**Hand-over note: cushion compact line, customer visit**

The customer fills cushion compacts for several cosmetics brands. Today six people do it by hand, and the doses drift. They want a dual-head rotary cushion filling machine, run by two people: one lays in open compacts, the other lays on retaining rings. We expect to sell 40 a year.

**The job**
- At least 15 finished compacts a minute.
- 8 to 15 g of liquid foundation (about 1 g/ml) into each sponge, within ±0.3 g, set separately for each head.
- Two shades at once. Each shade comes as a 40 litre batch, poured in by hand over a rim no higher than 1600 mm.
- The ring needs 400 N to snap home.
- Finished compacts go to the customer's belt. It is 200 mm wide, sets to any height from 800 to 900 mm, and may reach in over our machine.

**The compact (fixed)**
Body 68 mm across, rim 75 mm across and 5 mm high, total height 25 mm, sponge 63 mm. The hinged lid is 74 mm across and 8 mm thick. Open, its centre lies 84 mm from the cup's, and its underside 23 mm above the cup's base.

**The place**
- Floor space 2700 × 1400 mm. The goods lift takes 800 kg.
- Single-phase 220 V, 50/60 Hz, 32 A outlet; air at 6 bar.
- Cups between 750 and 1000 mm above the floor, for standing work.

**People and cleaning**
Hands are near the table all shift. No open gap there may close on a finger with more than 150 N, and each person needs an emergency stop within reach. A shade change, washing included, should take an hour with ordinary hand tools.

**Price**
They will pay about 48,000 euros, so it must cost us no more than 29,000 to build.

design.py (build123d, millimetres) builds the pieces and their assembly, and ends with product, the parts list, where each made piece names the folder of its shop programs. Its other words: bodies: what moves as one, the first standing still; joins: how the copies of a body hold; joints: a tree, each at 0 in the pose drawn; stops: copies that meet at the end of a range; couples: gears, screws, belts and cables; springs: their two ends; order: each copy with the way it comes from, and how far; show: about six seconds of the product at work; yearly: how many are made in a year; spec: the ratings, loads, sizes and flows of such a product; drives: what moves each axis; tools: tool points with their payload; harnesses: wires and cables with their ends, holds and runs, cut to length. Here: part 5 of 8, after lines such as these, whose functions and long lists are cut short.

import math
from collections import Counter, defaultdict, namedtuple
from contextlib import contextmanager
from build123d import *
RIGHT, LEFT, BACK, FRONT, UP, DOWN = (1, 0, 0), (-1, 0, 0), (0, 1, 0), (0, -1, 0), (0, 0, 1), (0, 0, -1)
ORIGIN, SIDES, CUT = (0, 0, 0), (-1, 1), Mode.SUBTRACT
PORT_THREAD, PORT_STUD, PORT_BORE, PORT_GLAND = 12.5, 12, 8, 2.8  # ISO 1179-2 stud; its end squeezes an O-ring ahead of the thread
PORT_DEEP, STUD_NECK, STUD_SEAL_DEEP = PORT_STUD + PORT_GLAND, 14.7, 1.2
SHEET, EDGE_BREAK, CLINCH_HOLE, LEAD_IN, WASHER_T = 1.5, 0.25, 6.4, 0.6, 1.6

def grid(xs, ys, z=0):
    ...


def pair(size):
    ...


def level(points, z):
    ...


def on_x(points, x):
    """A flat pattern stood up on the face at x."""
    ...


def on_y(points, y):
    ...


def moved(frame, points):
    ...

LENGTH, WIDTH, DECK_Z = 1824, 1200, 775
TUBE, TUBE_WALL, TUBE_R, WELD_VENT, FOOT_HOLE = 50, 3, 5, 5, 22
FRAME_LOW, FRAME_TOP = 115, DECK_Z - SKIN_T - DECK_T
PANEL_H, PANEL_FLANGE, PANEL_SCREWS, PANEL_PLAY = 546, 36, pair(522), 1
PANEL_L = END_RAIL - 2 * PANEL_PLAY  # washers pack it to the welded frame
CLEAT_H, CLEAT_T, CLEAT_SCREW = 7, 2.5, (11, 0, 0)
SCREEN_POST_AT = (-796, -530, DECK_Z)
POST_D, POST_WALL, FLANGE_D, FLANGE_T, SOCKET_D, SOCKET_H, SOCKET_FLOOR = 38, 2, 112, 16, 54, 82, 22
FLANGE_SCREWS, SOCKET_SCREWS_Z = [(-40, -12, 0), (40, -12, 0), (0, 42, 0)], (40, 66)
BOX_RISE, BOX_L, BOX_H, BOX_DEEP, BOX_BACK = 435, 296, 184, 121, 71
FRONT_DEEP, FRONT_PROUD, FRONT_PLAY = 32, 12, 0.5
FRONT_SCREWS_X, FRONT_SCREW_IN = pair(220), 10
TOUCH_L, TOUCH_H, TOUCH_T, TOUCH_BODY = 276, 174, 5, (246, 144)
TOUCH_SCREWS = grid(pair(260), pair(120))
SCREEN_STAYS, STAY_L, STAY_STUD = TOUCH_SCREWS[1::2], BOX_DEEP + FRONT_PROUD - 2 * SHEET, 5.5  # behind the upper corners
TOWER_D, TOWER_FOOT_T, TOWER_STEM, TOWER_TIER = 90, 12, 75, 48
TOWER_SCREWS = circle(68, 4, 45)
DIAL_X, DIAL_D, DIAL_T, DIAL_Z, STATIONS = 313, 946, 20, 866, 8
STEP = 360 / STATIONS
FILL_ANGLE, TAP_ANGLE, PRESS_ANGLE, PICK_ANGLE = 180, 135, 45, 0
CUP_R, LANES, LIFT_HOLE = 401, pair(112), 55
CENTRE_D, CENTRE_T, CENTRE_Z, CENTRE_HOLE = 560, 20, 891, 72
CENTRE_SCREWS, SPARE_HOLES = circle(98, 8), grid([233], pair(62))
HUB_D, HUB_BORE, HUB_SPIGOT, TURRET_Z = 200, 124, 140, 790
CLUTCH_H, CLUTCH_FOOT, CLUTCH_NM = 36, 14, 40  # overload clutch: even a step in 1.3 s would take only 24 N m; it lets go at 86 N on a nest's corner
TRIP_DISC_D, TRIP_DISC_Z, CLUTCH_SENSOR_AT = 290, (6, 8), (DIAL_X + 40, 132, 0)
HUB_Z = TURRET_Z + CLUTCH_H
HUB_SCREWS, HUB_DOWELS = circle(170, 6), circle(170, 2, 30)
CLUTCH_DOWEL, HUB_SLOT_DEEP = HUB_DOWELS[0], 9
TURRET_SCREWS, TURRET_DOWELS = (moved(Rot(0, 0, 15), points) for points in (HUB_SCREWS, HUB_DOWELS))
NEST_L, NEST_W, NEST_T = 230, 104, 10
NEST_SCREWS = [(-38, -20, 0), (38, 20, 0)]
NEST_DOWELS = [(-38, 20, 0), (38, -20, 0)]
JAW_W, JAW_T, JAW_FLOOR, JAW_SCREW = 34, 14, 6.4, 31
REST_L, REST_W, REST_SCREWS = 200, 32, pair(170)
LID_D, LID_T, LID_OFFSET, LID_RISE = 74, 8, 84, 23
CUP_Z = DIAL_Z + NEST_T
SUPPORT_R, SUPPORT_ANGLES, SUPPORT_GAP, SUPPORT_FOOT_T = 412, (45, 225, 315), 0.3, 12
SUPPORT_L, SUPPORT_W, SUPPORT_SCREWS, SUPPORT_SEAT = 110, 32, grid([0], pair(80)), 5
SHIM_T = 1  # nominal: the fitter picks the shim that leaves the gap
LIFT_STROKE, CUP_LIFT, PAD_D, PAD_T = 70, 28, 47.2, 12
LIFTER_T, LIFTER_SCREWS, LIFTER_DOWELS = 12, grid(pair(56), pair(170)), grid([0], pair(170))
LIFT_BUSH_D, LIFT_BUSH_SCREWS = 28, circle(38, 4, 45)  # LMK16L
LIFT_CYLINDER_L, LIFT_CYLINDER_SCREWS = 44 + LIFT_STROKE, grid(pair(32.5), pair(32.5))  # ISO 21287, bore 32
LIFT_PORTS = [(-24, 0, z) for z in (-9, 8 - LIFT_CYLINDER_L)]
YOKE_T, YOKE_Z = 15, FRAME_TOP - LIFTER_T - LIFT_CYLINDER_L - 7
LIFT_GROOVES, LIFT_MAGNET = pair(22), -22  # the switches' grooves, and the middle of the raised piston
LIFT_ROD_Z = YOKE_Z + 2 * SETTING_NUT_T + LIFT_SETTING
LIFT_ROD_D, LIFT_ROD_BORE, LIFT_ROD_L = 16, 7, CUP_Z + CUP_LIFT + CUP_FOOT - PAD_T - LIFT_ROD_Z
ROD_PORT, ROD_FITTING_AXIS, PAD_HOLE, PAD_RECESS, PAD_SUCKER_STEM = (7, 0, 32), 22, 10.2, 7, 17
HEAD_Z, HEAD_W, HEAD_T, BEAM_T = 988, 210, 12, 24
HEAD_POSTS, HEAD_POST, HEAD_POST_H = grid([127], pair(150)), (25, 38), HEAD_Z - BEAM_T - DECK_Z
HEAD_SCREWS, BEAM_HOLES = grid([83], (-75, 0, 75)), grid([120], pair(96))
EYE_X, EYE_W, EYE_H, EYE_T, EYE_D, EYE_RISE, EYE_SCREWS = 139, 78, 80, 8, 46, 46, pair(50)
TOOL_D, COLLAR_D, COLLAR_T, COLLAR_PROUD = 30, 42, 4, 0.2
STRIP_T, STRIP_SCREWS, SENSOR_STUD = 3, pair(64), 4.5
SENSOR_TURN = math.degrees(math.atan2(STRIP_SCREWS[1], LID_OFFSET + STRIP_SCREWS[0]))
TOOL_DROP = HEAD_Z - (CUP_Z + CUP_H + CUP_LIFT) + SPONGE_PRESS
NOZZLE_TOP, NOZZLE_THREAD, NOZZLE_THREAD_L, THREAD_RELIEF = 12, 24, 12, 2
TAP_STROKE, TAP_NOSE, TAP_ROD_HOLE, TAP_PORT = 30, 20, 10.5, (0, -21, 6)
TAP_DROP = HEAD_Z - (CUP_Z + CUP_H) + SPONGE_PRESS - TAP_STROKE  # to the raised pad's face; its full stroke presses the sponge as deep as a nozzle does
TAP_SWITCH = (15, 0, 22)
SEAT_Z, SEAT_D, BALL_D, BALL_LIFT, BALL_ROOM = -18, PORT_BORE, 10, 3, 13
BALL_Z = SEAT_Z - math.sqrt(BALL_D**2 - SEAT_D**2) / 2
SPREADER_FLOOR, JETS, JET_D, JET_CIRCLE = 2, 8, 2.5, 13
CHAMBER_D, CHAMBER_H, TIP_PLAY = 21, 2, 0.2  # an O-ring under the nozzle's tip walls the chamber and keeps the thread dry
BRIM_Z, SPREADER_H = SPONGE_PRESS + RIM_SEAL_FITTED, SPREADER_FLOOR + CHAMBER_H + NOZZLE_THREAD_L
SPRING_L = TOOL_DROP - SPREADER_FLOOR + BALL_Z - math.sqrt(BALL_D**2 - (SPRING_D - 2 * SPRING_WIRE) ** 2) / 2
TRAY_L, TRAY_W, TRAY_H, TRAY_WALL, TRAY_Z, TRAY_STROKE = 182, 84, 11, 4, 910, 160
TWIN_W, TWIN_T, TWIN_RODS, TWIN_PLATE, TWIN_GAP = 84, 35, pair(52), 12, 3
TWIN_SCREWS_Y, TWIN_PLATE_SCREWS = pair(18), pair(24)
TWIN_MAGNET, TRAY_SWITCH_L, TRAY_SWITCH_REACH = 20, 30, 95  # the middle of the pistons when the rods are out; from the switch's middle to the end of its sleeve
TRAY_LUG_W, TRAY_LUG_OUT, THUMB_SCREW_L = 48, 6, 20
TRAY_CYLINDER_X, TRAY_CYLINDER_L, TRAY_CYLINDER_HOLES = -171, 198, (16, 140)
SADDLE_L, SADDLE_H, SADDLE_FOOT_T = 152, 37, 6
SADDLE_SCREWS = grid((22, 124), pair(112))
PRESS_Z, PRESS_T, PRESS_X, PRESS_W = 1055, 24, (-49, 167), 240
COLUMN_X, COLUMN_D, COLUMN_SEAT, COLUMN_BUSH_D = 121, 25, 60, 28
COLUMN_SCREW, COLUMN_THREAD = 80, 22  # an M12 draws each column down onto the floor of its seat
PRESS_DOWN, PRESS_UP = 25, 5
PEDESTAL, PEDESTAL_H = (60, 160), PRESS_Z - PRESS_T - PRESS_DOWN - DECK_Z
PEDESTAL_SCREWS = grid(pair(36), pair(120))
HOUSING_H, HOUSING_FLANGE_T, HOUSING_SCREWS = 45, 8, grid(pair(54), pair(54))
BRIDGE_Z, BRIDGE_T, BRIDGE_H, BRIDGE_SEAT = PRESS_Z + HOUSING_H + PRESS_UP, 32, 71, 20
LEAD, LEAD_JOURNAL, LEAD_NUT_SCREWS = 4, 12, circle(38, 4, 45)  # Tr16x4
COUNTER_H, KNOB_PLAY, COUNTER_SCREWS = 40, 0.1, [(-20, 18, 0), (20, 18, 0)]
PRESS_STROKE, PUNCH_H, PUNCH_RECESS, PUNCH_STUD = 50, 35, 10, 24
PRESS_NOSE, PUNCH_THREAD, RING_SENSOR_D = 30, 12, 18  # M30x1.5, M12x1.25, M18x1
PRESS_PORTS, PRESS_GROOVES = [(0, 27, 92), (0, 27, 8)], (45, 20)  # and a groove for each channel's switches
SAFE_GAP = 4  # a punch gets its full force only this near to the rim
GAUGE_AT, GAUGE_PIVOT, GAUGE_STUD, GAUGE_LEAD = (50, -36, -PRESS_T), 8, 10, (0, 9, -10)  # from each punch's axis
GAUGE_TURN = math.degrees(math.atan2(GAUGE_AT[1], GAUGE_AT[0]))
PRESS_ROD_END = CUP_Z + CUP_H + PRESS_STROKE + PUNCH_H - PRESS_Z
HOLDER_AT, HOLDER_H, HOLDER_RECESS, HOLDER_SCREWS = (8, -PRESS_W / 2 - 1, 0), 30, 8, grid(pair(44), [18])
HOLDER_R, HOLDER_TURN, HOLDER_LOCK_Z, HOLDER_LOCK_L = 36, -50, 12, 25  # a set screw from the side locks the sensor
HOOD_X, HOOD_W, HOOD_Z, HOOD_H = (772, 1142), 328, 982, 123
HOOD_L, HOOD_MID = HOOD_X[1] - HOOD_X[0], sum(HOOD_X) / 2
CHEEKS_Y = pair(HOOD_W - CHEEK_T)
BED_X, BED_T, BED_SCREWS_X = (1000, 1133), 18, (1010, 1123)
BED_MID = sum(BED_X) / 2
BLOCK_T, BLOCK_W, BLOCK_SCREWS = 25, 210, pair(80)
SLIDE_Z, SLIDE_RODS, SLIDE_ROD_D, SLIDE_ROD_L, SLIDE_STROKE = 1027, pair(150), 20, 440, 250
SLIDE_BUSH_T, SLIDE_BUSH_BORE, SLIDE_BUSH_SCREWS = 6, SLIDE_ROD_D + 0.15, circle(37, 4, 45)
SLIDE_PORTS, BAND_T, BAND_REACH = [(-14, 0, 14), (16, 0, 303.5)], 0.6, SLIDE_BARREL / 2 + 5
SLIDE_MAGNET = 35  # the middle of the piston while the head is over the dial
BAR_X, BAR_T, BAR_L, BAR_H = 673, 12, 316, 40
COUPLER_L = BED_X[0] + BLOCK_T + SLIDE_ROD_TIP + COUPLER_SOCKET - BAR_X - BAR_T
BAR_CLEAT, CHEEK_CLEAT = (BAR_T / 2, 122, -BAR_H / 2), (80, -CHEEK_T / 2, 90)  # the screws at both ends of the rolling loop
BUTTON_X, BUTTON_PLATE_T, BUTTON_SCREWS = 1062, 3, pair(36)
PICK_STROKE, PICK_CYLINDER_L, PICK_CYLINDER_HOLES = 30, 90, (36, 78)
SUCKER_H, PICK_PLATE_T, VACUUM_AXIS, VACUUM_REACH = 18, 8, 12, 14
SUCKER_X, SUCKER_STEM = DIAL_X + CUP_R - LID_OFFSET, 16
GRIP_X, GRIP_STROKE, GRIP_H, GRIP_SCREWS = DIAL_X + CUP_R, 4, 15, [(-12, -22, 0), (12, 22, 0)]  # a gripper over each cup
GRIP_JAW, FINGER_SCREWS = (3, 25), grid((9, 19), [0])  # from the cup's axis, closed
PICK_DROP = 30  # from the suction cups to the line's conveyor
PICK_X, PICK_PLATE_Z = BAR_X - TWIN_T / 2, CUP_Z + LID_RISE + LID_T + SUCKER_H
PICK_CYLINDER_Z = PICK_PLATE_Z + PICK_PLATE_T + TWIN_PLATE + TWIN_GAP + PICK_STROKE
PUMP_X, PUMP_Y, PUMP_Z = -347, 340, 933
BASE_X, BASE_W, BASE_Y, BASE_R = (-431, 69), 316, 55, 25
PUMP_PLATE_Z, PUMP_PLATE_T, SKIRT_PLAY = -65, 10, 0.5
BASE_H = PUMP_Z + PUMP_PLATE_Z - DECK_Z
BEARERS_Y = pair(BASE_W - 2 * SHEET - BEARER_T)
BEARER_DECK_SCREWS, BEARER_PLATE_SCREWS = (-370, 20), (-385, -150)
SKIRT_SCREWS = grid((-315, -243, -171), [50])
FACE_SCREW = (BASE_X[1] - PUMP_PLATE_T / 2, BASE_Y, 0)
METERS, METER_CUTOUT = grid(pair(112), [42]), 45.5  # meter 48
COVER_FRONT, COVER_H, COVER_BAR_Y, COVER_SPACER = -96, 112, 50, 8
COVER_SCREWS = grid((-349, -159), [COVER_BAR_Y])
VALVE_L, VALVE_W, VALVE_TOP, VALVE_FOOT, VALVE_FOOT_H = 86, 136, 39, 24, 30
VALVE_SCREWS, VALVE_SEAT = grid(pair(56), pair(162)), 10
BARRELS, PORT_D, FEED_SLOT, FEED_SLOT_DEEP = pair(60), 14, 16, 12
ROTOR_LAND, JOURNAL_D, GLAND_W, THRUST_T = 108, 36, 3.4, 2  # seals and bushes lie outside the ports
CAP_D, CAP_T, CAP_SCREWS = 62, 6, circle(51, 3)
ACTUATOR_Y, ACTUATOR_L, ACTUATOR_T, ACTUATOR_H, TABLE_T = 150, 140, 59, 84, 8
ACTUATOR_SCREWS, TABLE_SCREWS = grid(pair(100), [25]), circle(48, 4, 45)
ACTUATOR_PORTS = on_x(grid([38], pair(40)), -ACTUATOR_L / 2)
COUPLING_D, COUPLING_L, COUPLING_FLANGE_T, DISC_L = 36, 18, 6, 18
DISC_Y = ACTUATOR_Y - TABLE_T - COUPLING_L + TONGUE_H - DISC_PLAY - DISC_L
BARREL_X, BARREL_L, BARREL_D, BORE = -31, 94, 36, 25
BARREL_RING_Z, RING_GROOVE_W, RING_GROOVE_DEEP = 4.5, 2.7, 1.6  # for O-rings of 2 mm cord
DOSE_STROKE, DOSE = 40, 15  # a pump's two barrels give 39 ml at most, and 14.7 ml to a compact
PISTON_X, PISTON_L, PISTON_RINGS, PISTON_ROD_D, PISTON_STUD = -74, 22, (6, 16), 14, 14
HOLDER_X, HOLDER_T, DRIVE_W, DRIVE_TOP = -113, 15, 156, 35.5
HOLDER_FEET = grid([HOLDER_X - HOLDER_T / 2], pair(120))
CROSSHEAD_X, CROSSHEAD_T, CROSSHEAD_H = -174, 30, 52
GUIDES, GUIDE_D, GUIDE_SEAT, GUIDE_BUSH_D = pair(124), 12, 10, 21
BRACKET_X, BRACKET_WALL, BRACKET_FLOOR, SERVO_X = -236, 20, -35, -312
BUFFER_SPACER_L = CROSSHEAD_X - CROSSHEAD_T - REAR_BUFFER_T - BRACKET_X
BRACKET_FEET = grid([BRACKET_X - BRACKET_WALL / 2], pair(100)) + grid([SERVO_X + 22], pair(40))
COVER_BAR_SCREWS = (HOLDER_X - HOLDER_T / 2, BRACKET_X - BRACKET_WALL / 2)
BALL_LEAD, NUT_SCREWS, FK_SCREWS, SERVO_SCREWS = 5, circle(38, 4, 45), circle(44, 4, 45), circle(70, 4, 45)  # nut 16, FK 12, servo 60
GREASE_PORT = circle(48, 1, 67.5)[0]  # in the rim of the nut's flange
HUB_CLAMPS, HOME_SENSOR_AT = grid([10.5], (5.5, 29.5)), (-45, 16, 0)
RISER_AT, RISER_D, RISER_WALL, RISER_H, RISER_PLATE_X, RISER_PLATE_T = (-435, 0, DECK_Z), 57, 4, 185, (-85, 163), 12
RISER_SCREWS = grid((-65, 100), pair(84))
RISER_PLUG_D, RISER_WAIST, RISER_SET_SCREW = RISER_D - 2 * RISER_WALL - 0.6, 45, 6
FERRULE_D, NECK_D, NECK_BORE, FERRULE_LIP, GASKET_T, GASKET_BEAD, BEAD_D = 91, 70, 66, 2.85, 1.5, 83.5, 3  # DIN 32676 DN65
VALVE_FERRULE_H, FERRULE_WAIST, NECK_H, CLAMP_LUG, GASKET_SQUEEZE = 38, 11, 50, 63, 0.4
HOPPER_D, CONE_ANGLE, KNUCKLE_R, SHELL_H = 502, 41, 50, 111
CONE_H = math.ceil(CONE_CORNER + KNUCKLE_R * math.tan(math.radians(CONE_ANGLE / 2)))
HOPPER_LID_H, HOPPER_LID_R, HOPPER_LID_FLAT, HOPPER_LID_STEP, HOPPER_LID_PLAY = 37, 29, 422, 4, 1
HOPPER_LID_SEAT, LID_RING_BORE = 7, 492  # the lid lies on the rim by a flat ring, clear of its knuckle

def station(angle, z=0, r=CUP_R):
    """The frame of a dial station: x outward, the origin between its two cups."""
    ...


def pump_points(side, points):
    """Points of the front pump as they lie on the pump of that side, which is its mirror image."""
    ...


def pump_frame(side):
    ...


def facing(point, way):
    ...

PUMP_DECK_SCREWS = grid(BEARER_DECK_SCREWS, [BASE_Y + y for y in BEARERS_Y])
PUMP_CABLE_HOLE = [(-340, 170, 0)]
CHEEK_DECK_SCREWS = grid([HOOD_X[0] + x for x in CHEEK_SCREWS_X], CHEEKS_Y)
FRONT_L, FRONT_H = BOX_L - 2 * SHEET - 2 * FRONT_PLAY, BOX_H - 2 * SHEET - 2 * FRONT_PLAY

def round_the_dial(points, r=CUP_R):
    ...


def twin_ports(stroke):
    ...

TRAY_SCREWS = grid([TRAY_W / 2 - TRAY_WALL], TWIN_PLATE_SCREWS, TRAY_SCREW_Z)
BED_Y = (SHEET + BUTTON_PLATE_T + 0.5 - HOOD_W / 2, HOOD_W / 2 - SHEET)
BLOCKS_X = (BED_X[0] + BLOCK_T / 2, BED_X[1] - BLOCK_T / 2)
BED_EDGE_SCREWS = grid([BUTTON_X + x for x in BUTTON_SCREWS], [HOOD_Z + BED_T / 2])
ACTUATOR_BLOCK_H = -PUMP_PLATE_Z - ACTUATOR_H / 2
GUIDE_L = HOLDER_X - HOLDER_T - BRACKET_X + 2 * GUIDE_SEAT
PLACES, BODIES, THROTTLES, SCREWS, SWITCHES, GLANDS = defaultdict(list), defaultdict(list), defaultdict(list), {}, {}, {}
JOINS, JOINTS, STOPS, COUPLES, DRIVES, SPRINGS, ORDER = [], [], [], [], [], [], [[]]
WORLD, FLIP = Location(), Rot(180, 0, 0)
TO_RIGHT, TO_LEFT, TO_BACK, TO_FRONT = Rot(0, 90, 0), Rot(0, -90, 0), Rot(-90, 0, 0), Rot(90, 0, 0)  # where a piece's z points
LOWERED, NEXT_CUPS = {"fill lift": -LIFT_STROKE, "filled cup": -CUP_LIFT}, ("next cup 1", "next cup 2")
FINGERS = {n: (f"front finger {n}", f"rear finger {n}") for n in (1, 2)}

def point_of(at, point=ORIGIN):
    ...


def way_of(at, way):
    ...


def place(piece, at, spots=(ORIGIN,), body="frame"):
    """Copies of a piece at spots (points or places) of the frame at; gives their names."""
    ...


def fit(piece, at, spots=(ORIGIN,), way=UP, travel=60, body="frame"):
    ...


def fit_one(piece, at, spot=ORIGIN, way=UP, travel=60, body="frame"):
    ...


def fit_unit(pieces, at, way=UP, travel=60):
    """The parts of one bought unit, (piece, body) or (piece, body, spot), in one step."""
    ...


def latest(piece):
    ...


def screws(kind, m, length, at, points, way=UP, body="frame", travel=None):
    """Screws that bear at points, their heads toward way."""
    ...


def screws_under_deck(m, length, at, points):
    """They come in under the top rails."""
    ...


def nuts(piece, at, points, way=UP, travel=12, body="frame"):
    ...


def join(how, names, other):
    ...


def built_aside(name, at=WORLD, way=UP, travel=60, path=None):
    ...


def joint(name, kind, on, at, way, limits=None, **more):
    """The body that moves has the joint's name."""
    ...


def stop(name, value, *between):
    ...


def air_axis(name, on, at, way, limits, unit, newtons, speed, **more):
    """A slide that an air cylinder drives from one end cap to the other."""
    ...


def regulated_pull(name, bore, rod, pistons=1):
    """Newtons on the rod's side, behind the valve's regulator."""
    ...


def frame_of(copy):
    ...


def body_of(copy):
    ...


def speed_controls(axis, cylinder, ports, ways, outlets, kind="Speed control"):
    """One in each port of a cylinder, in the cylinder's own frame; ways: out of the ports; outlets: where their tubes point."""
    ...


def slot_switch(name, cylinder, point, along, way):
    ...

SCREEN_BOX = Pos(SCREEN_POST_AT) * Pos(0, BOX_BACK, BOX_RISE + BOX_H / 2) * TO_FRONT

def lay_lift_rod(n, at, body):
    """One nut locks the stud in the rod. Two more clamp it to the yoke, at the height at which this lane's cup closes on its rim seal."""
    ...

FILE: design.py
def lay_lifter():
    """Two pads rise through the dial and lift the cups against the nozzles; suction keeps the open lids from tipping them."""
    at, name = station(FILL_ANGLE), "fill lift"
    plate, moving = at * Pos(0, 0, FRAME_TOP - LIFTER_T), at * Pos(0, 0, YOKE_Z)
    with built_aside("lifter", at, DOWN, 200):
        fit("Lifter plate", plate)
        join("press", fit("Dowel 10x20", plate, level(LIFTER_DOWELS, 1)), "Lifter plate-1")
        fit("Lift bush", plate, grid([0], LANES), DOWN, 70)
        screws("Cap", 4, 16, plate, [p for y in LANES for p in moved(Pos(0, y, -6), LIFT_BUSH_SCREWS)], DOWN)
        unit = fit_unit([("Lift cylinder", "frame"), ("Lift piston", name)], plate, DOWN)
        screws("Cap", 6, 16, plate, level(LIFT_CYLINDER_SCREWS, LIFTER_T - 7))
        for state, y, drop in (("up A", LIFT_GROOVES[0], 0), ("up B", LIFT_GROOVES[1], 0), ("down", LIFT_GROOVES[0], LIFT_STROKE)):
            slot_switch(f"lift {state}", unit[0], (LIFT_PORTS[0][0], y, LIFT_MAGNET - drop), UP, LEFT)
        speed_controls(name, unit[0], LIFT_PORTS, [LEFT] * 2, [FRONT] * 2)
        rods = [lay_lift_rod(n, at * Pos(0, lane), name) for n, lane in enumerate(LANES, 1)]
        fit("Lift yoke", moving, [(0, 0, -YOKE_T)], DOWN, body=name)
        screws("Cap", 8, 25, moving, [(0, 0, -YOKE_T)], DOWN, name)
        nuts("Setting nut", moving, grid([0], LANES, -YOKE_T), DOWN, 20, name)
        for piece, rod in zip(("Rod tee", "Rod elbow"), rods):
            fit(piece, frame_of(rod), [Pos(ROD_PORT) * TO_RIGHT], RIGHT, 10, name)
    screws_under_deck(8, 20, plate, LIFTER_SCREWS)
    for n, lane in enumerate(LANES, 1):
        join("press", fit("Bush seal", at, [(0, lane, DECK_Z)], travel=140), f"Lift bush-{n}")
    fit("Lift pad", at, grid([0], LANES, LIFT_ROD_Z + LIFT_ROD_L), body=name)
    fit("Pad sucker", at, grid([0], LANES, LIFT_ROD_Z + LIFT_ROD_L + PAD_T - PAD_RECESS), body=name)
    air_axis(name, "frame", plate, UP, (-LIFT_STROKE, 0), unit, 415, 200)


def lay_dial():
    for angle in SUPPORT_ANGLES:
        at = station(angle, DECK_Z, SUPPORT_R)
        fit("Support shim", at)
        fit("Dial support", at, [(0, 0, SHIM_T)])
        screws("Cap", 8, 16, at, level(SUPPORT_SCREWS, SHIM_T + SUPPORT_SEAT))
    centre = Pos(DIAL_X, 0, 0)
    case, _ = fit_unit([("Seal case", "dial"), ("Turret seal", "dial")], centre * Pos(0, 0, DECK_Z), travel=100)
    join("press", [case], "Indexer turret-1")
    join("press", fit("Dowel 6x16", centre, level(TURRET_DOWELS, TURRET_Z - 8.5), body="dial"), "Indexer turret-1")
    fit("Clutch sensor", Pos(CLUTCH_SENSOR_AT), [Pos(0, 0, FRAME_TOP) * FLIP], DOWN, 90)
    nuts("Sensor nut", WORLD, level([CLUTCH_SENSOR_AT], DECK_Z), travel=30)
    _, clutch = fit_unit([("Clutch body", "dial"), ("Clutch flange", "dial")], centre * Pos(0, 0, TURRET_Z), travel=90)
    screws("Cap", 10, 30, centre, level(TURRET_SCREWS, TURRET_Z + CLUTCH_FOOT), body="dial", travel=60)
    join("press", fit("Dowel 6x16", centre, level([CLUTCH_DOWEL], HUB_Z - 8.5), body="dial"), clutch)
    fit("Dial hub", centre, [(0, 0, HUB_Z)], travel=90, body="dial")
    join("press", fit("Dowel 6x16", centre, level(HUB_DOWELS, DIAL_Z - DIAL_T - 8), body="dial"), "Dial hub-1")
    fit("Dial", centre, [(0, 0, DIAL_Z - DIAL_T)], travel=70, body="dial")
    screws("Cap", 10, 45, centre, level(HUB_SCREWS, DIAL_Z - 11), body="dial")
    fit("Centre plate", centre, [(0, 0, CENTRE_Z - CENTRE_T)])
    screws("Cap", 6, 25, centre, level(CENTRE_SCREWS, CENTRE_Z - 7))
    top = Pos(DIAL_X, 0, DIAL_Z)
    nests = [station(k * STEP, DIAL_Z) for k in range(STATIONS)]
    join("press", fit("Dowel 6x16", top, round_the_dial(level(NEST_DOWELS, -8)), body="dial"), "Dial-1")
    fit("Nest base", WORLD, nests, body="dial")
    screws("Sunk", 6, 20, top, round_the_dial(level(NEST_SCREWS, NEST_T)), body="dial")
    fit("Nest jaw", WORLD, [at * Pos(0, 0, NEST_T) * Rot(0, 0, turn) for at in nests for turn in (0, 180)], body="dial")
    for piece, z in (("Washer M6", JAW_FLOOR), ("Jaw screw", JAW_FLOOR + WASHER_T)):
        fit(piece, top, round_the_dial(grid(pair(2 * JAW_SCREW), [0], NEST_T + z)), body="dial")
    fit("Lid rest", WORLD, [at * Pos(-LID_OFFSET, 0) * Rot(0, 0, 90) for at in nests], body="dial")
    screws("Button", 6, 10, top, round_the_dial(grid([-LID_OFFSET], REST_SCREWS, SHEET)), body="dial")


def lay_compact(angle, lane, body, raised=0, way=UP):
    """An open compact: the work, not a part of the machine."""
    at = station(angle, CUP_Z + raised) * Pos(0, lane, 0)
    return fit_unit([("Cushion cup", body), ("Sponge", body), ("Cup lid", body, (-LID_OFFSET, 0, LID_RISE))], at, way, 20)


def lay_compacts():
    for k in range(STATIONS):
        angle, nest = k * STEP, f"Nest base-{k + 1}"
        if angle == FILL_ANGLE:
            cup = lay_compact(angle, LANES[0], "filled cup", CUP_LIFT)[0]
            joint("filled cup", "slide", "dial", station(angle, CUP_Z) * Pos(0, LANES[0]), UP, (-CUP_LIFT, 0),
                  lifts_off=True, holds_by=["Lift pad-1", cup], after={"fill lift": -LIFT_STROKE})
        elif angle == FILL_ANGLE + STEP:
            for name, lane in zip(NEXT_CUPS, LANES):  # the pads lift them after the next step of the dial
                cup = lay_compact(angle, lane, name)[0]
                joint(name, "slide", "dial", frame_of(cup), UP, (0, CUP_LIFT), lifts_off=True)
                stop(name, 0, cup, nest)
        elif angle != PICK_ANGLE:
            join("rests", [lay_compact(angle, lane, "dial")[0] for lane in LANES], nest)


def lay_drip_tray():
    saddle = Pos(DIAL_X + TRAY_CYLINDER_X, 0, CENTRE_Z)
    at = saddle * Pos(0, 0, SADDLE_H)
    tray = Pos(DIAL_X + TRAY_CYLINDER_X - TWIN_GAP - TWIN_PLATE - TRAY_LUG_OUT - TRAY_W / 2, 0, TRAY_Z)
    fit("Tray saddle", saddle)
    screws("Cap", 6, 16, saddle, level(SADDLE_SCREWS, SADDLE_FOOT_T))
    with built_aside("tray slide"):
        unit = fit_unit([("Tray cylinder", "frame"), ("Tray rods", "drip tray")], at)
        join("clamp", fit("Cylinder switch", at, [(TWIN_MAGNET + TRAY_STROKE, 20, TWIN_T - 2.5)]), unit[0])
        slot_switch("tray out", unit[0], (TWIN_MAGNET, 35, TWIN_T), RIGHT, UP)
        speed_controls("drip tray", unit[0], twin_ports(TRAY_STROKE), [BACK] * 2, [RIGHT] * 2)
    screws("Cap", 5, 40, at, grid(TRAY_CYLINDER_HOLES, TWIN_SCREWS_Y, TWIN_T - 5))
    fit("Drip tray", tray, body="drip tray")
    fit("Thumb screw", tray, [facing(p, LEFT) for p in TRAY_SCREWS], LEFT, THUMB_SCREW_L + 1, "drip tray")
    air_axis("drip tray", "frame", at * Pos(0, 0, TWIN_T / 2), LEFT, (0, TRAY_STROKE), unit, regulated_pull("drip tray", 20, 10, 2), 400, after=LOWERED)


def clamp_tool(at):
    fit("Clamp strip", at, [Rot(0, 0, turn) * Pos(0, STRIP_SCREWS[1], COLLAR_PROUD) for turn in (0, 180)])
    fit("Strip screw", at, grid(STRIP_SCREWS, STRIP_SCREWS, COLLAR_PROUD + STRIP_T))


def cup_sensor(at, side):
    """It hangs on that side of a tool, and is turned toward the lid."""
    fit("Cup sensor", at, [Pos(STRIP_SCREWS[0], side * STRIP_SCREWS[1], -HEAD_T) * Rot(0, 0, side * SENSOR_TURN)], DOWN, 15)


def lay_nozzles(head):
    """A sprung ball shuts each nozzle as soon as the pumps stop."""
    fit("Nozzle plate", head)
    for n, lane in enumerate(LANES, 1):
        at, name = head * Pos(0, lane, 0), f"nozzle ball {n}"
        nozzle = fit_one("Nozzle", at, travel=TOOL_DROP)
        clamp_tool(at)
        fit("Port ring", at, [(0, 0, NOZZLE_TOP - PORT_DEEP + PORT_GLAND / 2)])
        fit_unit([("Nozzle inlet", "frame"), ("Inlet seal", "frame")], at * Pos(0, 0, NOZZLE_TOP) * Rot(0, 0, -90))
        ball = fit_one("Nozzle ball", at, (0, 0, BALL_Z), DOWN, body=name)
        floor = SPREADER_FLOOR - TOOL_DROP
        spring = fit_one("Nozzle spring", at, (0, 0, floor), DOWN)
        with built_aside(f"spreader {n}", at, DOWN):
            spreader, stem = (fit_one(piece, at, (0, 0, -TOOL_DROP)) for piece in ("Spreader", "Ball stop"))
            join("weld", [stem], spreader)  # TIG
            fit("Spreader ring", at, [(0, 0, floor + CHAMBER_H / 2)])
            join("press", fit("Rim seal", at, [(0, 0, BRIM_Z - TOOL_DROP)], DOWN), spreader)
        joint(name, "slide", "frame", at * Pos(0, 0, BALL_Z), DOWN, (0, BALL_LIFT), holds_by="load")
        stop(name, 0, ball, nozzle)
        stop(name, BALL_LIFT, ball, stem)
        SPRINGS.append({"copy": spring, "from": ["frame", point_of(at, (0, 0, floor))], "to": [name, point_of(at, (0, 0, floor + SPRING_L))]})
        cup_sensor(at, SIDES[n - 1])


def lay_tapper(head):
    """The tools slide into open seats; the second seat stands empty."""
    fit("Tapping plate", head)
    at = head * Pos(0, LANES[0], 0)
    fit("Tapping sleeve", at, travel=TOOL_DROP)
    clamp_tool(at)
    unit = fit_unit([("Tap cylinder", "frame"), ("Tap piston", "tapper")], at * Pos(0, 0, NOZZLE_TOP), travel=70)
    speed_controls("tapper", unit[0], [TAP_PORT], [FRONT], [RIGHT], "Meter-in control")
    slot_switch("tapper up", unit[0], TAP_SWITCH, BACK, RIGHT)
    fit("Tapping pad", at, [(0, 0, -TAP_DROP)], DOWN, body="tapper")
    air_axis("tapper", "frame", at, DOWN, (0, TAP_STROKE), unit, 105, 300)  # 120 N less its return spring
    cup_sensor(at, 1)


def lay_head(name, angle, lay_tools):
    at, head = station(angle), station(angle, HEAD_Z)
    fit("Head post", at, level(HEAD_POSTS, DECK_Z))
    screws_under_deck(10, 30, at, level(HEAD_POSTS, FRAME_TOP))
    with built_aside(name + " beam"):
        fit("Head beam", head)
        fit("Hose eye", head, [(EYE_X, 0, 0)])
        screws("Cap", 4, 35, head, grid([EYE_X], EYE_SCREWS, -BEAM_T), DOWN)
    screws("Cap", 8, 30, head, level(HEAD_POSTS, -9))
    with built_aside(name + " tools"):
        lay_tools(head)
    screws("Cap", 6, 16, head, level(HEAD_SCREWS, -7))


def lay_ring_press():
    """The safety relay gives a punch its full force only if its gauge found a ring within 1 of the set distance, the pressure switch showed
    1 bar at the start, and both of its lower switches then came on together. Over an empty nest, or with the head set wrongly, it stays up."""
    at, body = station(PRESS_ANGLE, PRESS_Z), "press height"
    stand = station(PRESS_ANGLE, 0, CUP_R + COLUMN_X)
    seat = DECK_Z + PEDESTAL_H - COLUMN_SEAT
    with built_aside("press stand"):
        fit("Press pedestal", stand, [(0, 0, DECK_Z)])
        fit("Press column", stand, grid([0], LANES, seat), travel=COLUMN_SEAT + 10)
        screws("Cap", 12, COLUMN_SCREW, stand, grid([0], LANES, seat + COLUMN_THREAD - COLUMN_SCREW), DOWN, travel=PEDESTAL_H)
    screws_under_deck(10, 30, stand, level(PEDESTAL_SCREWS, FRAME_TOP))
    with built_aside("press head", travel=110):
        fit("Press plate", at, body=body)
        for lane in LANES:
            here = at * Pos(COLUMN_X, lane, 0)
            housing = fit_one("Bush housing", here, body=body)
            join("press", fit("Column bush", here, [(0, 0, 2.5)], body=body), housing)
            screws("Cap", 6, 20, here, level(HOUSING_SCREWS, HOUSING_FLANGE_T), body=body)
        fit_unit([("Lead nut", body), ("Lead screw", "press knob", (0, 0, BRIDGE_Z - PRESS_Z))], at * Pos(COLUMN_X, 0, 0), travel=70)
        screws("Cap", 5, 20, at * Pos(COLUMN_X, 0, 10), LEAD_NUT_SCREWS, body=body)
        for n, lane in enumerate(LANES, 1):
            here, name = at * Pos(0, lane, 0), f"ring punch {n}"
            unit = fit_unit([("Press cylinder", body), ("Press piston", name)], here, travel=100)
            fit("Ring punch", here, [(0, 0, PRESS_ROD_END - PUNCH_H)], DOWN, body=name)
            speed_controls(name, unit[0], PRESS_PORTS, [BACK] * 2, [RIGHT] * 2)
            fit("Ring gauge", here, [Pos(GAUGE_AT) * Rot(0, 0, GAUGE_TURN)], DOWN, 15, body)
            for state, gap, angle in (("up", PRESS_STROKE, PRESS_GROOVES[0]), ("near A", SAFE_GAP, PRESS_GROOVES[0]), ("near B", SAFE_GAP, PRESS_GROOVES[1])):
                groove_way = way_of(Rot(0, 0, angle), RIGHT)
                slot_switch(f"punch {n} {state}", unit[0], Vector(groove_way) * 28 + (0, 0, 22 + gap), UP, groove_way)
            air_axis(name, body, here, DOWN, (0, PRESS_STROKE), unit, 750, 150)
        holder = at * Pos(HOLDER_AT)
        fit("Sensor holder", holder, [Rot(0, 0, HOLDER_TURN)], body=body)
        screws("Cap", 5, 35, holder, level(HOLDER_SCREWS, -PRESS_T), DOWN, body)
        fit("Ring sensor", holder, [(0, 0, HOLDER_H - HOLDER_RECESS)], body=body)
        screws("Set", 6, HOLDER_LOCK_L, frame_of("Sensor holder-1"), [(RING_SENSOR_D / 2 + HOLDER_LOCK_L, 0, HOLDER_LOCK_Z)], RIGHT, body)
    with built_aside("press bridge", travel=150):
        bridge = fit_one("Press bridge", stand, (0, 0, BRIDGE_Z))
        for z, way in ((0, DOWN), (BRIDGE_H, UP)):
            join("press", fit("Lead bush", frame_of(bridge), [facing((0, 0, z), way)], way), bridge)
    fit("Column washer", stand, grid([0], LANES, BRIDGE_Z + BRIDGE_T))
    screws("Button", 8, 30, stand, grid([0], LANES, BRIDGE_Z + BRIDGE_T + 2))
    top = stand * Pos(0, 0, BRIDGE_Z + BRIDGE_H)
    fit("Height counter", top, travel=70)
    screws("Cap", 5, 40, top, level(COUNTER_SCREWS, COUNTER_H - 10))
    fit("Lock screw", top, [Pos(6, 0, 31) * TO_RIGHT], RIGHT)
    knob = top * Pos(0, 0, COUNTER_H + KNOB_PLAY)
    fit("Hand knob", knob, body="press knob")
    screws("Set", 6, 8, knob, [(13, 0, 13)], RIGHT, "press knob")
    joint(body, "slide", "frame", stand * Pos(0, 0, PRESS_Z), UP, (-PRESS_DOWN, PRESS_UP), holds_by=["Lead nut-1", "Lead screw-1"])
    stop(body, -PRESS_DOWN, "Press plate-1", "Press pedestal-1")
    stop(body, PRESS_UP, "Bush housing-1", "Press bridge-1")
    joint("press knob", "hinge", "frame", top, DOWN)
    COUPLES.append({"follows": "press knob", "drive": body, "ratio": 360 / LEAD, "between": ["Lead screw-1", "Lead nut-1"], "unit": True})


def tie_cleat(host, screw, way):
    at, body = frame_of(host) * Plane(screw, RIGHT, way).location, body_of(host)
    fit("Tie cleat", at, [tuple(-Vector(CLEAT_SCREW))], travel=15, body=body)
    screws("Button", 4, 8, at, [(0, 0, CLEAT_T)], body=body)


def lay_gripper(n, at):
    """It holds the cup by the outside of its rim, clear of ring and sponge. Gives each jaw's body, frame and pair of copies."""
    turns = dict(zip(FINGERS[n], (Rot(0, 0, -90), Rot(0, 0, 90))))
    with built_aside(f"gripper {n}", at, DOWN):
        case, *jaws = fit_unit([("Cup gripper", "pick lift"), *[("Gripper jaw", name, turn) for name, turn in turns.items()]], at)
        for name, turn in turns.items():
            finger = at * turn * Pos(0, 0, -GRIP_H) * FLIP
            fit("Gripper finger", finger, body=name)
            screws("Button", 3, 6, finger, level(FINGER_SCREWS, SHEET), body=name)
    screws("Cap", 4, 16, at, level(GRIP_SCREWS, PICK_PLATE_T), body="pick lift")
    return [(name, frame_of(jaw), [case, jaw]) for name, jaw in zip(turns, jaws)]


def lay_picked_compact(n, lane):
    """The open fingers take it in. It comes off beyond the deck's edge, when they open again and the vacuum is shut off."""
    name = f"picked cup {n}"
    *_, lid = lay_compact(PICK_ANGLE, lane, name, way=DOWN)
    ORDER[-1][-1]["aside"] = {copy: [0, side * GRIP_STROKE, 0] for finger, side in zip(FINGERS[n], SIDES) for copy in BODIES[finger]}
    joint(name, "slide", "pick lift", frame_of(lid) * Pos(0, 0, LID_T), DOWN, (0, PICK_DROP),
          comes_out=True, holds_by=[f"Suction cup-{n}", lid], after={"pick lift": PICK_STROKE, "pick slide": SLIDE_STROKE, **dict.fromkeys(FINGERS[n], GRIP_STROKE)})


def lay_extractor():
    bed, bar = HOOD_Z + BED_T, Pos(BAR_X, 0, SLIDE_Z)
    for piece, y in zip(("Front cheek", "Rear cheek"), CHEEKS_Y):
        fit(piece, WORLD, [(HOOD_X[0], y, DECK_Z)])
    tie_cleat("Rear cheek-1", CHEEK_CLEAT, FRONT)
    screws_under_deck(8, 30, WORLD, level(CHEEK_DECK_SCREWS, FRAME_TOP))
    with built_aside("extractor slide"):
        fit("Slide bed", Pos(BED_MID, 0, HOOD_Z))
        for piece, x, face, way in zip(("Inner block", "Outer block"), BLOCKS_X, BED_X, (LEFT, RIGHT)):
            bushes = [Plane(p, UP, way).location for p in grid([face], SLIDE_RODS, SLIDE_Z)]
            fit(piece, Pos(x, 0, SLIDE_Z))
            fit("Slide bush", WORLD, bushes, way)
            screws("Sunk", 3, 12, WORLD, [p for bush in bushes for p in moved(bush, level(SLIDE_BUSH_SCREWS, SLIDE_BUSH_T))], way)
        screws("Cap", 8, 25, WORLD, grid(BLOCKS_X, BLOCK_SCREWS, HOOD_Z + 9), DOWN)
        slide = fit_unit([("Slide cylinder", "frame"), ("Slide piston", "pick slide")], Pos(BED_X[0] + BLOCK_T, 0, SLIDE_Z) * TO_RIGHT, travel=470)
        speed_controls("pick slide", slide[0], SLIDE_PORTS, [LEFT, RIGHT], [FRONT, DOWN])
        for state, z, turn in (("in", SLIDE_MAGNET, -135), ("out", SLIDE_MAGNET + SLIDE_STROKE, 45)):
            band = place("Switch band", frame_of(slide[0]), [Pos(0, 0, z) * Rot(0, 0, turn)])
            ORDER[-1].append({"put": band, "in_place": "wound"})
            join("clamp", band, slide[0])
            slot_switch(f"slide {state}", band[0], (BAND_REACH, 0, 0), UP, RIGHT)
        for piece, x in (("Rod nut", COUPLER_L), ("Rod coupler", 0), ("Rod nut", 0)):
            fit(piece, bar, [Pos(BAR_T + x, 0) * TO_RIGHT], LEFT, body="pick slide")
        tie_cleat(fit_one("Cross bar", bar, way=LEFT, body="pick slide"), BAR_CLEAT, DOWN)
        fit("Slide rod", bar, [Pos(BAR_T, y) * TO_RIGHT for y in SLIDE_RODS], RIGHT, 460, "pick slide")
        screws("Cap", 8, 25, bar, grid([0], SLIDE_RODS), LEFT, "pick slide")
        at = Pos(BAR_X, 0, PICK_CYLINDER_Z) * TO_LEFT
        lift = fit_unit([("Pick cylinder", "pick slide"), ("Pick rods", "pick lift", (-PICK_STROKE, 0, 0))], at)
        screws("Cap", 5, 40, at, grid(PICK_CYLINDER_HOLES, TWIN_SCREWS_Y, TWIN_T - 5), body="pick slide")
        speed_controls("pick lift", lift[0], twin_ports(PICK_STROKE), [BACK] * 2, [UP] * 2)
        slot_switch("pick up", lift[0], (TWIN_MAGNET + PICK_STROKE, 35, TWIN_T), RIGHT, UP)
        plate = Pos(PICK_X, 0, PICK_PLATE_Z)
        fit("Pick plate", plate, way=DOWN, body="pick lift")
        screws("Cap", 5, 16, plate, grid([0], TWIN_PLATE_SCREWS), DOWN, "pick lift")
        fit("Suction cup", WORLD, grid([SUCKER_X], LANES, PICK_PLATE_Z - SUCKER_H), DOWN, body="pick lift")
        jaws = [jaw for n, lane in enumerate(LANES, 1) for jaw in lay_gripper(n, Pos(GRIP_X, lane, PICK_PLATE_Z))]
        for kind, x, z in (("Vacuum", SUCKER_X, PICK_PLATE_Z + PICK_PLATE_T), ("Rod", GRIP_X, PICK_PLATE_Z)):
            for shape, lane, turn in zip(("elbow", "tee"), LANES, (180, 0)):
                fit(f"{kind} {shape}", Pos(x, lane, z) * Rot(0, 0, turn), travel=20, body="pick lift")
        for n, lane in enumerate(LANES, 1):
            lay_picked_compact(n, lane)
    screws("Cap", 6, 30, WORLD, grid(BED_SCREWS_X, CHEEKS_Y, bed))
    at = Pos(BUTTON_X, BED_Y[0], SLIDE_Z) * TO_FRONT
    with built_aside("stop button", at):
        fit("Button plate", at)
        fit_unit([("Stop button", "frame"), ("Stop button cap", "frame")], at * Pos(0, 0, BUTTON_PLATE_T))
        nuts("Panel nut M22", at, [ORIGIN], DOWN, 45)
    screws("Button", 5, 10, at, grid(BUTTON_SCREWS, [HOOD_Z + BED_T / 2 - SLIDE_Z], BUTTON_PLATE_T))
    air_axis("pick slide", "frame", Pos(BED_MID, 0, SLIDE_Z), RIGHT, (0, SLIDE_STROKE), slide, regulated_pull("pick slide", 25, 10), 400, after={"pick lift": PICK_STROKE})
    air_axis("pick lift", "pick slide", Pos(PICK_X, 0, PICK_CYLINDER_Z), UP, (0, PICK_STROKE), lift, regulated_pull("pick lift", 20, 10, 2), 200)
    for name, at, unit in jaws:
        air_axis(name, "pick lift", at * Pos(sum(GRIP_JAW) / 2, 0, -10), RIGHT, (0, GRIP_STROKE), unit, 15, 50)

def lay_pump_drive(at, side, dose, screw):
    """One servo and ball screw push both pistons."""
    bracket, head = at * Pos(BRACKET_X, 0, 0), at * Pos(CROSSHEAD_X, 0, 0)
    fit("Motor bracket", bracket)
    fit_unit([("Screw bearing", "frame"), ("Screw bearing ring", screw)], bracket * TO_RIGHT)
    screws("Cap", 4, 16, bracket, on_x(FK_SCREWS, 6), RIGHT)
    fit("Home sensor", bracket, [facing(p, LEFT) for p in on_x([HOME_SENSOR_AT], -BRACKET_WALL)], LEFT)
    rods = fit("Guide rod", bracket, [Pos(-GUIDE_SEAT, y) * TO_RIGHT for y in GUIDES], RIGHT)
    fit("Buffer spacer", bracket, [Pos(0, y) * TO_RIGHT for y in GUIDES], RIGHT, GUIDE_L)
    behind = fit("Rear buffer", bracket, [Pos(BUFFER_SPACER_L, y) * TO_RIGHT for y in GUIDES], RIGHT, GUIDE_L - BUFFER_SPACER_L)
    with built_aside(dose + " crosshead", at, RIGHT, GUIDE_L + 40):
        crosshead = fit_one("Crosshead", head, body=dose)
        fit("Crosshead bush", head, [Pos(0, y) * TO_LEFT for y in GUIDES], RIGHT, body=dose)
        screws("Set", 5, 12, head, grid([-CROSSHEAD_T / 2], GUIDES, GUIDE_BUSH_D / 2 + 12), body=dose, travel=20)
        nut, spindle = fit_unit([("Ball nut", dose, Pos(CROSSHEAD_X - CROSSHEAD_T, 0) * TO_RIGHT * Rot(0, 0, 90)),
                                 ("Ball screw", screw, Pos(BRACKET_X + 10, 0) * TO_RIGHT)], at, LEFT, 80)
        screws("Cap", 5, 20, head, on_x(NUT_SCREWS, -CROSSHEAD_T - 10), LEFT, dose)
        nuts("Grease nipple", frame_of(nut), level([GREASE_PORT], -5), Vector(GREASE_PORT).normalized(), body=dose)
        fit("Piston rod", head, [Pos(0, y) * TO_RIGHT for y in BARRELS], RIGHT, body=dose)
        screws("Cap", 6, 40, head, grid([-CROSSHEAD_T], BARRELS), LEFT, dose)
        fit("Piston", at, [Pos(PISTON_X, y) * TO_LEFT for y in BARRELS], RIGHT, body=dose)
        fit("Piston ring", at, [Pos(PISTON_X - z, y) * TO_LEFT for y in BARRELS for z in PISTON_RINGS], RIGHT, body=dose)
    nuts("Screw lock nut", bracket, [(-17, 0, 0)], LEFT, 70, screw)
    hubs = at * Pos(SERVO_X + 47, 0) * TO_LEFT * Rot(0, 0, -90)
    coupling = fit_one("Shaft coupling", hubs, body=screw)
    servo = fit_unit([("Dosing servo", "frame"), ("Dosing servo shaft", screw)], at * Pos(SERVO_X, 0) * TO_RIGHT * Rot(0, 0, 90 + 90 * side), DOWN)
    screws("Cap", 5, 16, at, on_x(SERVO_SCREWS, SERVO_X - 7), LEFT)
    screws("Cap", 3, 10, hubs, on_y(HUB_CLAMPS, 3.5), BACK, screw)
    join("clamp", [spindle, servo[1]], coupling)
    ahead = fit("Front buffer", head, [Pos(DOSE_STROKE, y) * TO_RIGHT for y in GUIDES], RIGHT)
    for rod, *buffers in zip(rods, behind, ahead):
        join("press", buffers, rod)
    fit("Barrel holder", at, [(HOLDER_X, 0, 0)], RIGHT)
    fit("Cover bar", at, pump_points(side, [(0, COVER_BAR_Y, DRIVE_TOP)]))
    screws("Sunk", 6, 20, at, pump_points(side, grid(COVER_BAR_SCREWS, [COVER_BAR_Y], DRIVE_TOP + 10)))
    joint(dose, "slide", "frame", head, RIGHT, (0, DOSE_STROKE))
    stop(dose, 0, crosshead, behind[0])
    stop(dose, DOSE_STROKE, crosshead, ahead[0])
    joint(screw, "hinge", "frame", bracket, LEFT)
    COUPLES.append({"follows": screw, "drive": dose, "ratio": 360 / BALL_LEAD, "between": [spindle, nut], "unit": True})
    DRIVES.append({"joint": dose, "by": servo, "rated": 1430, "peak": 4300, "speed": 100})  # 1.27 N m x 2 pi x 0.9 / 5 mm


def lay_valve(at, across, valve):
    body = fit_one("Valve body", at)
    join("weld", fit("Valve ferrule", at, [Pos(0, 0, VALVE_TOP + VALVE_FERRULE_H) * FLIP]), body)  # TIG
    fit("Valve rotor", across * TO_BACK, travel=VALVE_W + 10, body=valve)
    for piece, turn in (("Blind cap", TO_FRONT), ("Stub cap", TO_BACK)):
        cap = across * turn * Pos(0, 0, VALVE_W / 2)
        fit("Rotor ring", across * turn, [(0, 0, (ROTOR_LAND + GLAND_W) / 2)], travel=85)
        fit("Rotor bush", cap, [FLIP], travel=80)
        fit(piece, cap, travel=70)
        screws("Sunk", 3, 12, cap, level(CAP_SCREWS, CAP_T))
    fit("Port ring", at, [Pos(VALVE_L / 2 - PORT_DEEP + PORT_GLAND / 2, y) * TO_RIGHT for y in BARRELS], RIGHT)
    for y in BARRELS:
        fit_unit([("Outlet fitting", "frame"), ("Outlet seal", "frame")], at * Pos(VALVE_L / 2, y) * TO_RIGHT)


def lay_pump(word, side):
    at = pump_frame(side)
    across = at if side < 0 else at * FLIP  # y toward the other pump, for pieces that are the same either way up
    base = at * Pos(0, -side * BASE_Y, DECK_Z - PUMP_Z)
    dose, valve, under = word + " dose", word + " valve", PUMP_PLATE_Z - PUMP_PLATE_T

    def here(points, z):
        return pump_points(side, level(points, z))

    fit("Pump bearer", base, grid([0], BEARERS_Y))
    screws_under_deck(8, 30, at, here(PUMP_DECK_SCREWS, FRAME_TOP - PUMP_Z))
    with built_aside(word + " pump face"):
        face = fit_one("Pump face", base, (FACE_SCREW[0], 0, 0))
        join("snap", fit("Dose counter", base, [Plane(p, x_dir=FRONT, z_dir=LEFT).location for p in on_x(METERS, BASE_X[1])], RIGHT, 80), face)
    with built_aside(word + " pump"):
        lay_pump_drive(at, side, dose, word + " screw")
        fit("Pump plate", WORLD, [Pos(0, 0, under + PUMP_PLATE_T / 2) * across], DOWN)
        screws("Cap", 6, 20, at, here(HOLDER_FEET + BRACKET_FEET, under), DOWN)
        join("press", fit("Cable bush", at, here(PUMP_CABLE_HOLE, PUMP_PLATE_Z)), latest("Pump plate"))
        fit("Barrel", at, [Pos(BARREL_X, y) * TO_LEFT for y in BARRELS], RIGHT)
        fit("Barrel ring", at, [Pos(BARREL_X - BARREL_RING_Z, y) * TO_LEFT for y in BARRELS], RIGHT)
        actuator = across * Pos(0, ACTUATOR_Y, 0)
        hub = actuator * Pos(0, -TABLE_T, 0) * TO_FRONT * Rot(0, 0, 90)
        fit("Actuator block", WORLD, [Pos(0, 0, PUMP_PLATE_Z + ACTUATOR_BLOCK_H / 2) * actuator])
        with built_aside(valve + " actuator", across, BACK):
            unit = fit_unit([("Valve actuator", "frame"), ("Actuator table", valve)], actuator)
            fit("Valve coupling", hub, body=valve)
            screws("Cap", 5, 12, hub, level(TABLE_SCREWS, COUPLING_FLANGE_T), body=valve)
            fit("Coupling disc", across, [Pos(0, DISC_Y) * TO_BACK], FRONT, body=valve)
            speed_controls(valve, unit[0], ACTUATOR_PORTS[::-side], [LEFT] * 2, [BACK] * 2)
            for state, x, y in (("draws", -30, 36), ("delivers", -52, 48)):
                slot_switch(f"{valve} {state}", unit[0], (x, y, -side * ACTUATOR_H / 2), RIGHT, (0, 0, -side))
        screws("Cap", 8, 45, at, here(moved(Pos(0, ACTUATOR_Y), ACTUATOR_SCREWS), under), DOWN)
        with built_aside(valve + " block", at, RIGHT):
            lay_valve(at, across, valve)
        screws("Cap", 8, 20, at, level(VALVE_SCREWS, PUMP_PLATE_Z + VALVE_SEAT))
    screws("Cap", 6, 20, base, grid(BEARER_PLATE_SCREWS, BEARERS_Y, BASE_H))
    screws("Cap", 5, 20, at, here([FACE_SCREW], PUMP_PLATE_Z))
    fit("Pump skirt", base, travel=250)
    for out in SIDES:
        screws("Button", 6, 10, base, on_y(SKIRT_SCREWS, out * BASE_W / 2), (0, out, 0))
    with built_aside(word + " pump cover", travel=COVER_H + 10):
        band = fit_one("Cover band", base, (0, 0, BASE_H))
        join("weld", fit(word.capitalize() + " cover top", base, [Pos(0, 0, BASE_H + COVER_H) * FLIP], travel=COVER_H), band)  # TIG
    fit("Cover spacer", at, here(COVER_SCREWS, PUMP_PLATE_Z + COVER_H))
    screws("Cap", 6, 20, at, here(COVER_SCREWS, PUMP_PLATE_Z + COVER_H + COVER_SPACER))  # the cover guards the crosshead, so it takes a key
    joint(valve, "hinge", "frame", at, FRONT, (0, 90))
    DRIVES.append({"joint": valve, "by": unit, "rated": 5.5, "peak": 5.5, "speed": 300})


def lay_hopper(word, side):
    gasket = pump_frame(side) * Pos(0, 0, VALVE_TOP + VALVE_FERRULE_H)
    at = gasket * Pos(0, 0, GASKET_T)
    fit("Hopper gasket", gasket)
    with built_aside(word + " hopper"):  # TIG welded and polished
        neck = fit_one("Hopper neck", at)
        cone = fit_one("Hopper cone", at, (0, 0, NECK_H))
        shell = fit_one("Hopper shell", at, (0, 0, NECK_H + CONE_H))
        join("weld", [neck, shell], cone)
    band = gasket * Pos(0, 0, GASKET_T / 2) * Rot(0, 0, 120)
    clamp = fit_one("Hopper clamp", band, way=FRONT)
    fit("Hopper clamp jaw", band, way=BACK)
    fit("Clamp wing screw", band, [Pos(CLAMP_LUG, 11) * TO_BACK], BACK)
    join("clamp", [neck, f"Valve ferrule-{SIDES.index(side) + 1}"], clamp)
    rim = at * Pos(0, 0, NECK_H + CONE_H + SHELL_H)
    with built_aside(word + " hopper lid"):
        lid = fit_one("Hopper lid", rim, Pos(0, 0, HOPPER_LID_H - HOPPER_LID_SEAT) * FLIP)
        ring = fit_one("Lid ring", rim, way=DOWN)
        join("weld", [ring], lid)  # TIG
    join("rests", [ring], shell)


def lay_riser():
    """Brings the valve actuators' air lines up through the deck."""
    at = Pos(RISER_AT)
    with built_aside("riser"):
        plate = fit_one("Riser plate", at)
        tube = fit_one("Riser tube", at, (0, 0, RISER_PLATE_T))
        join("weld", [tube], plate)
    screws("Cap", 6, 20, at, level(RISER_SCREWS, RISER_PLATE_T))
    cap = fit_one("Riser cap", at, (0, 0, RISER_PLATE_T + RISER_H))
    join("press", fit("Riser seal", frame_of(cap)), cap)
    screws("Set", 5, 6, frame_of("Riser cap-1"), [(-RISER_WAIST / 2 - 6, 0, -RISER_SET_SCREW)], LEFT)


def lay_screen():
    foot = Pos(SCREEN_POST_AT)
    head, box = foot * Pos(0, 0, BOX_RISE) * Rot(0, 180, 0), SCREEN_BOX
    fit("Post flange", foot)
    screws_under_deck(6, 20, foot, level(FLANGE_SCREWS, FRAME_TOP - DECK_Z))
    fit("Screen post", foot, [(0, 0, SOCKET_FLOOR)], travel=SOCKET_H)
    fit("Post flange", head, way=DOWN, travel=SOCKET_H)
    for at in (foot, head):
        screws("Set", 8, 8, at, on_y(grid([0], SOCKET_SCREWS_Z), POST_D / 2 + 8), BACK)
    fit("Screen box", box, way=BACK)
    screws("Button", 6, 10, head, level(FLANGE_SCREWS, -SHEET), DOWN)
    tower = foot * Pos(0, 0, BOX_RISE + BOX_H)
    fit("Tower foot", tower)
    screws("Cap", 5, 16, tower, level(TOWER_SCREWS, TOWER_FOOT_T - 4))
    nuts("Nut M5", tower, level(TOWER_SCREWS, -SHEET), DOWN)
    button = box * Pos(-BOX_L / 2, 0, BOX_DEEP / 3) * TO_LEFT
    fit("Emergency stop", button)
    nuts("Panel nut M22", button, [(0, 0, -SHEET)], DOWN, 45)


def lay_last_covers():
    """They go on once the looms are laid."""
    fit("Extractor hood", WORLD, [Pos(HOOD_MID, 0, HOOD_Z + HOOD_H) * FLIP], travel=HOOD_H)
    screws("Button", 5, 10, WORLD, on_y(BED_EDGE_SCREWS, HOOD_W / 2), BACK)
    tiers = ["Green lamp", "Yellow lamp", "Red lamp", "White lamp", "Tower buzzer"]
    fit_unit([(piece, "frame", (0, 0, TOWER_STEM + k * TOWER_TIER)) for k, piece in enumerate(tiers)], frame_of("Tower foot-1"))
    face = SCREEN_BOX * Pos(0, -FRONT_PLAY, BOX_DEEP + FRONT_PROUD)
    fixings = grid(FRONT_SCREWS_X, [-FRONT_PROUD - FRONT_SCREW_IN])
    with built_aside("screen", face):
        front = fit_one("Screen front", face, Rot(0, 180, 0))
        join("press", nuts("Clinch nut M5", face, on_y(fixings, SHEET - FRONT_H / 2), BACK), front)
        fit_unit([("Touch panel", "frame"), ("Touch keypad", "frame", (0, 0, TOUCH_T)), ("Touch glass", "frame", (0, 0, TOUCH_T))], face)
        join("glue", ["Touch keypad-1", "Touch glass-1"], "Touch panel-1")
        screws("Button", 4, 5, face, level(TOUCH_SCREWS[::2], -SHEET), DOWN)
        fit("Screen stay", face, level(SCREEN_STAYS, -SHEET), DOWN)
    screws("Button", 4, 8, face, level(SCREEN_STAYS, -STAY_L - 2 * SHEET), DOWN)
    screws("Button", 5, 10, face, on_y(fixings, -FRONT_H / 2 - SHEET), FRONT)


def panel_fixings(x):
    return on_x(grid(PANEL_SCREWS, [TUBE / 2]), x)


def clinched_panel(piece, at):
    panel = fit_one(piece, at)
    for side in SIDES:
        join("press", nuts("Clinch nut M5", at, panel_fixings(side * (PANEL_L / 2 - SHEET)), (-side, 0, 0)), panel)
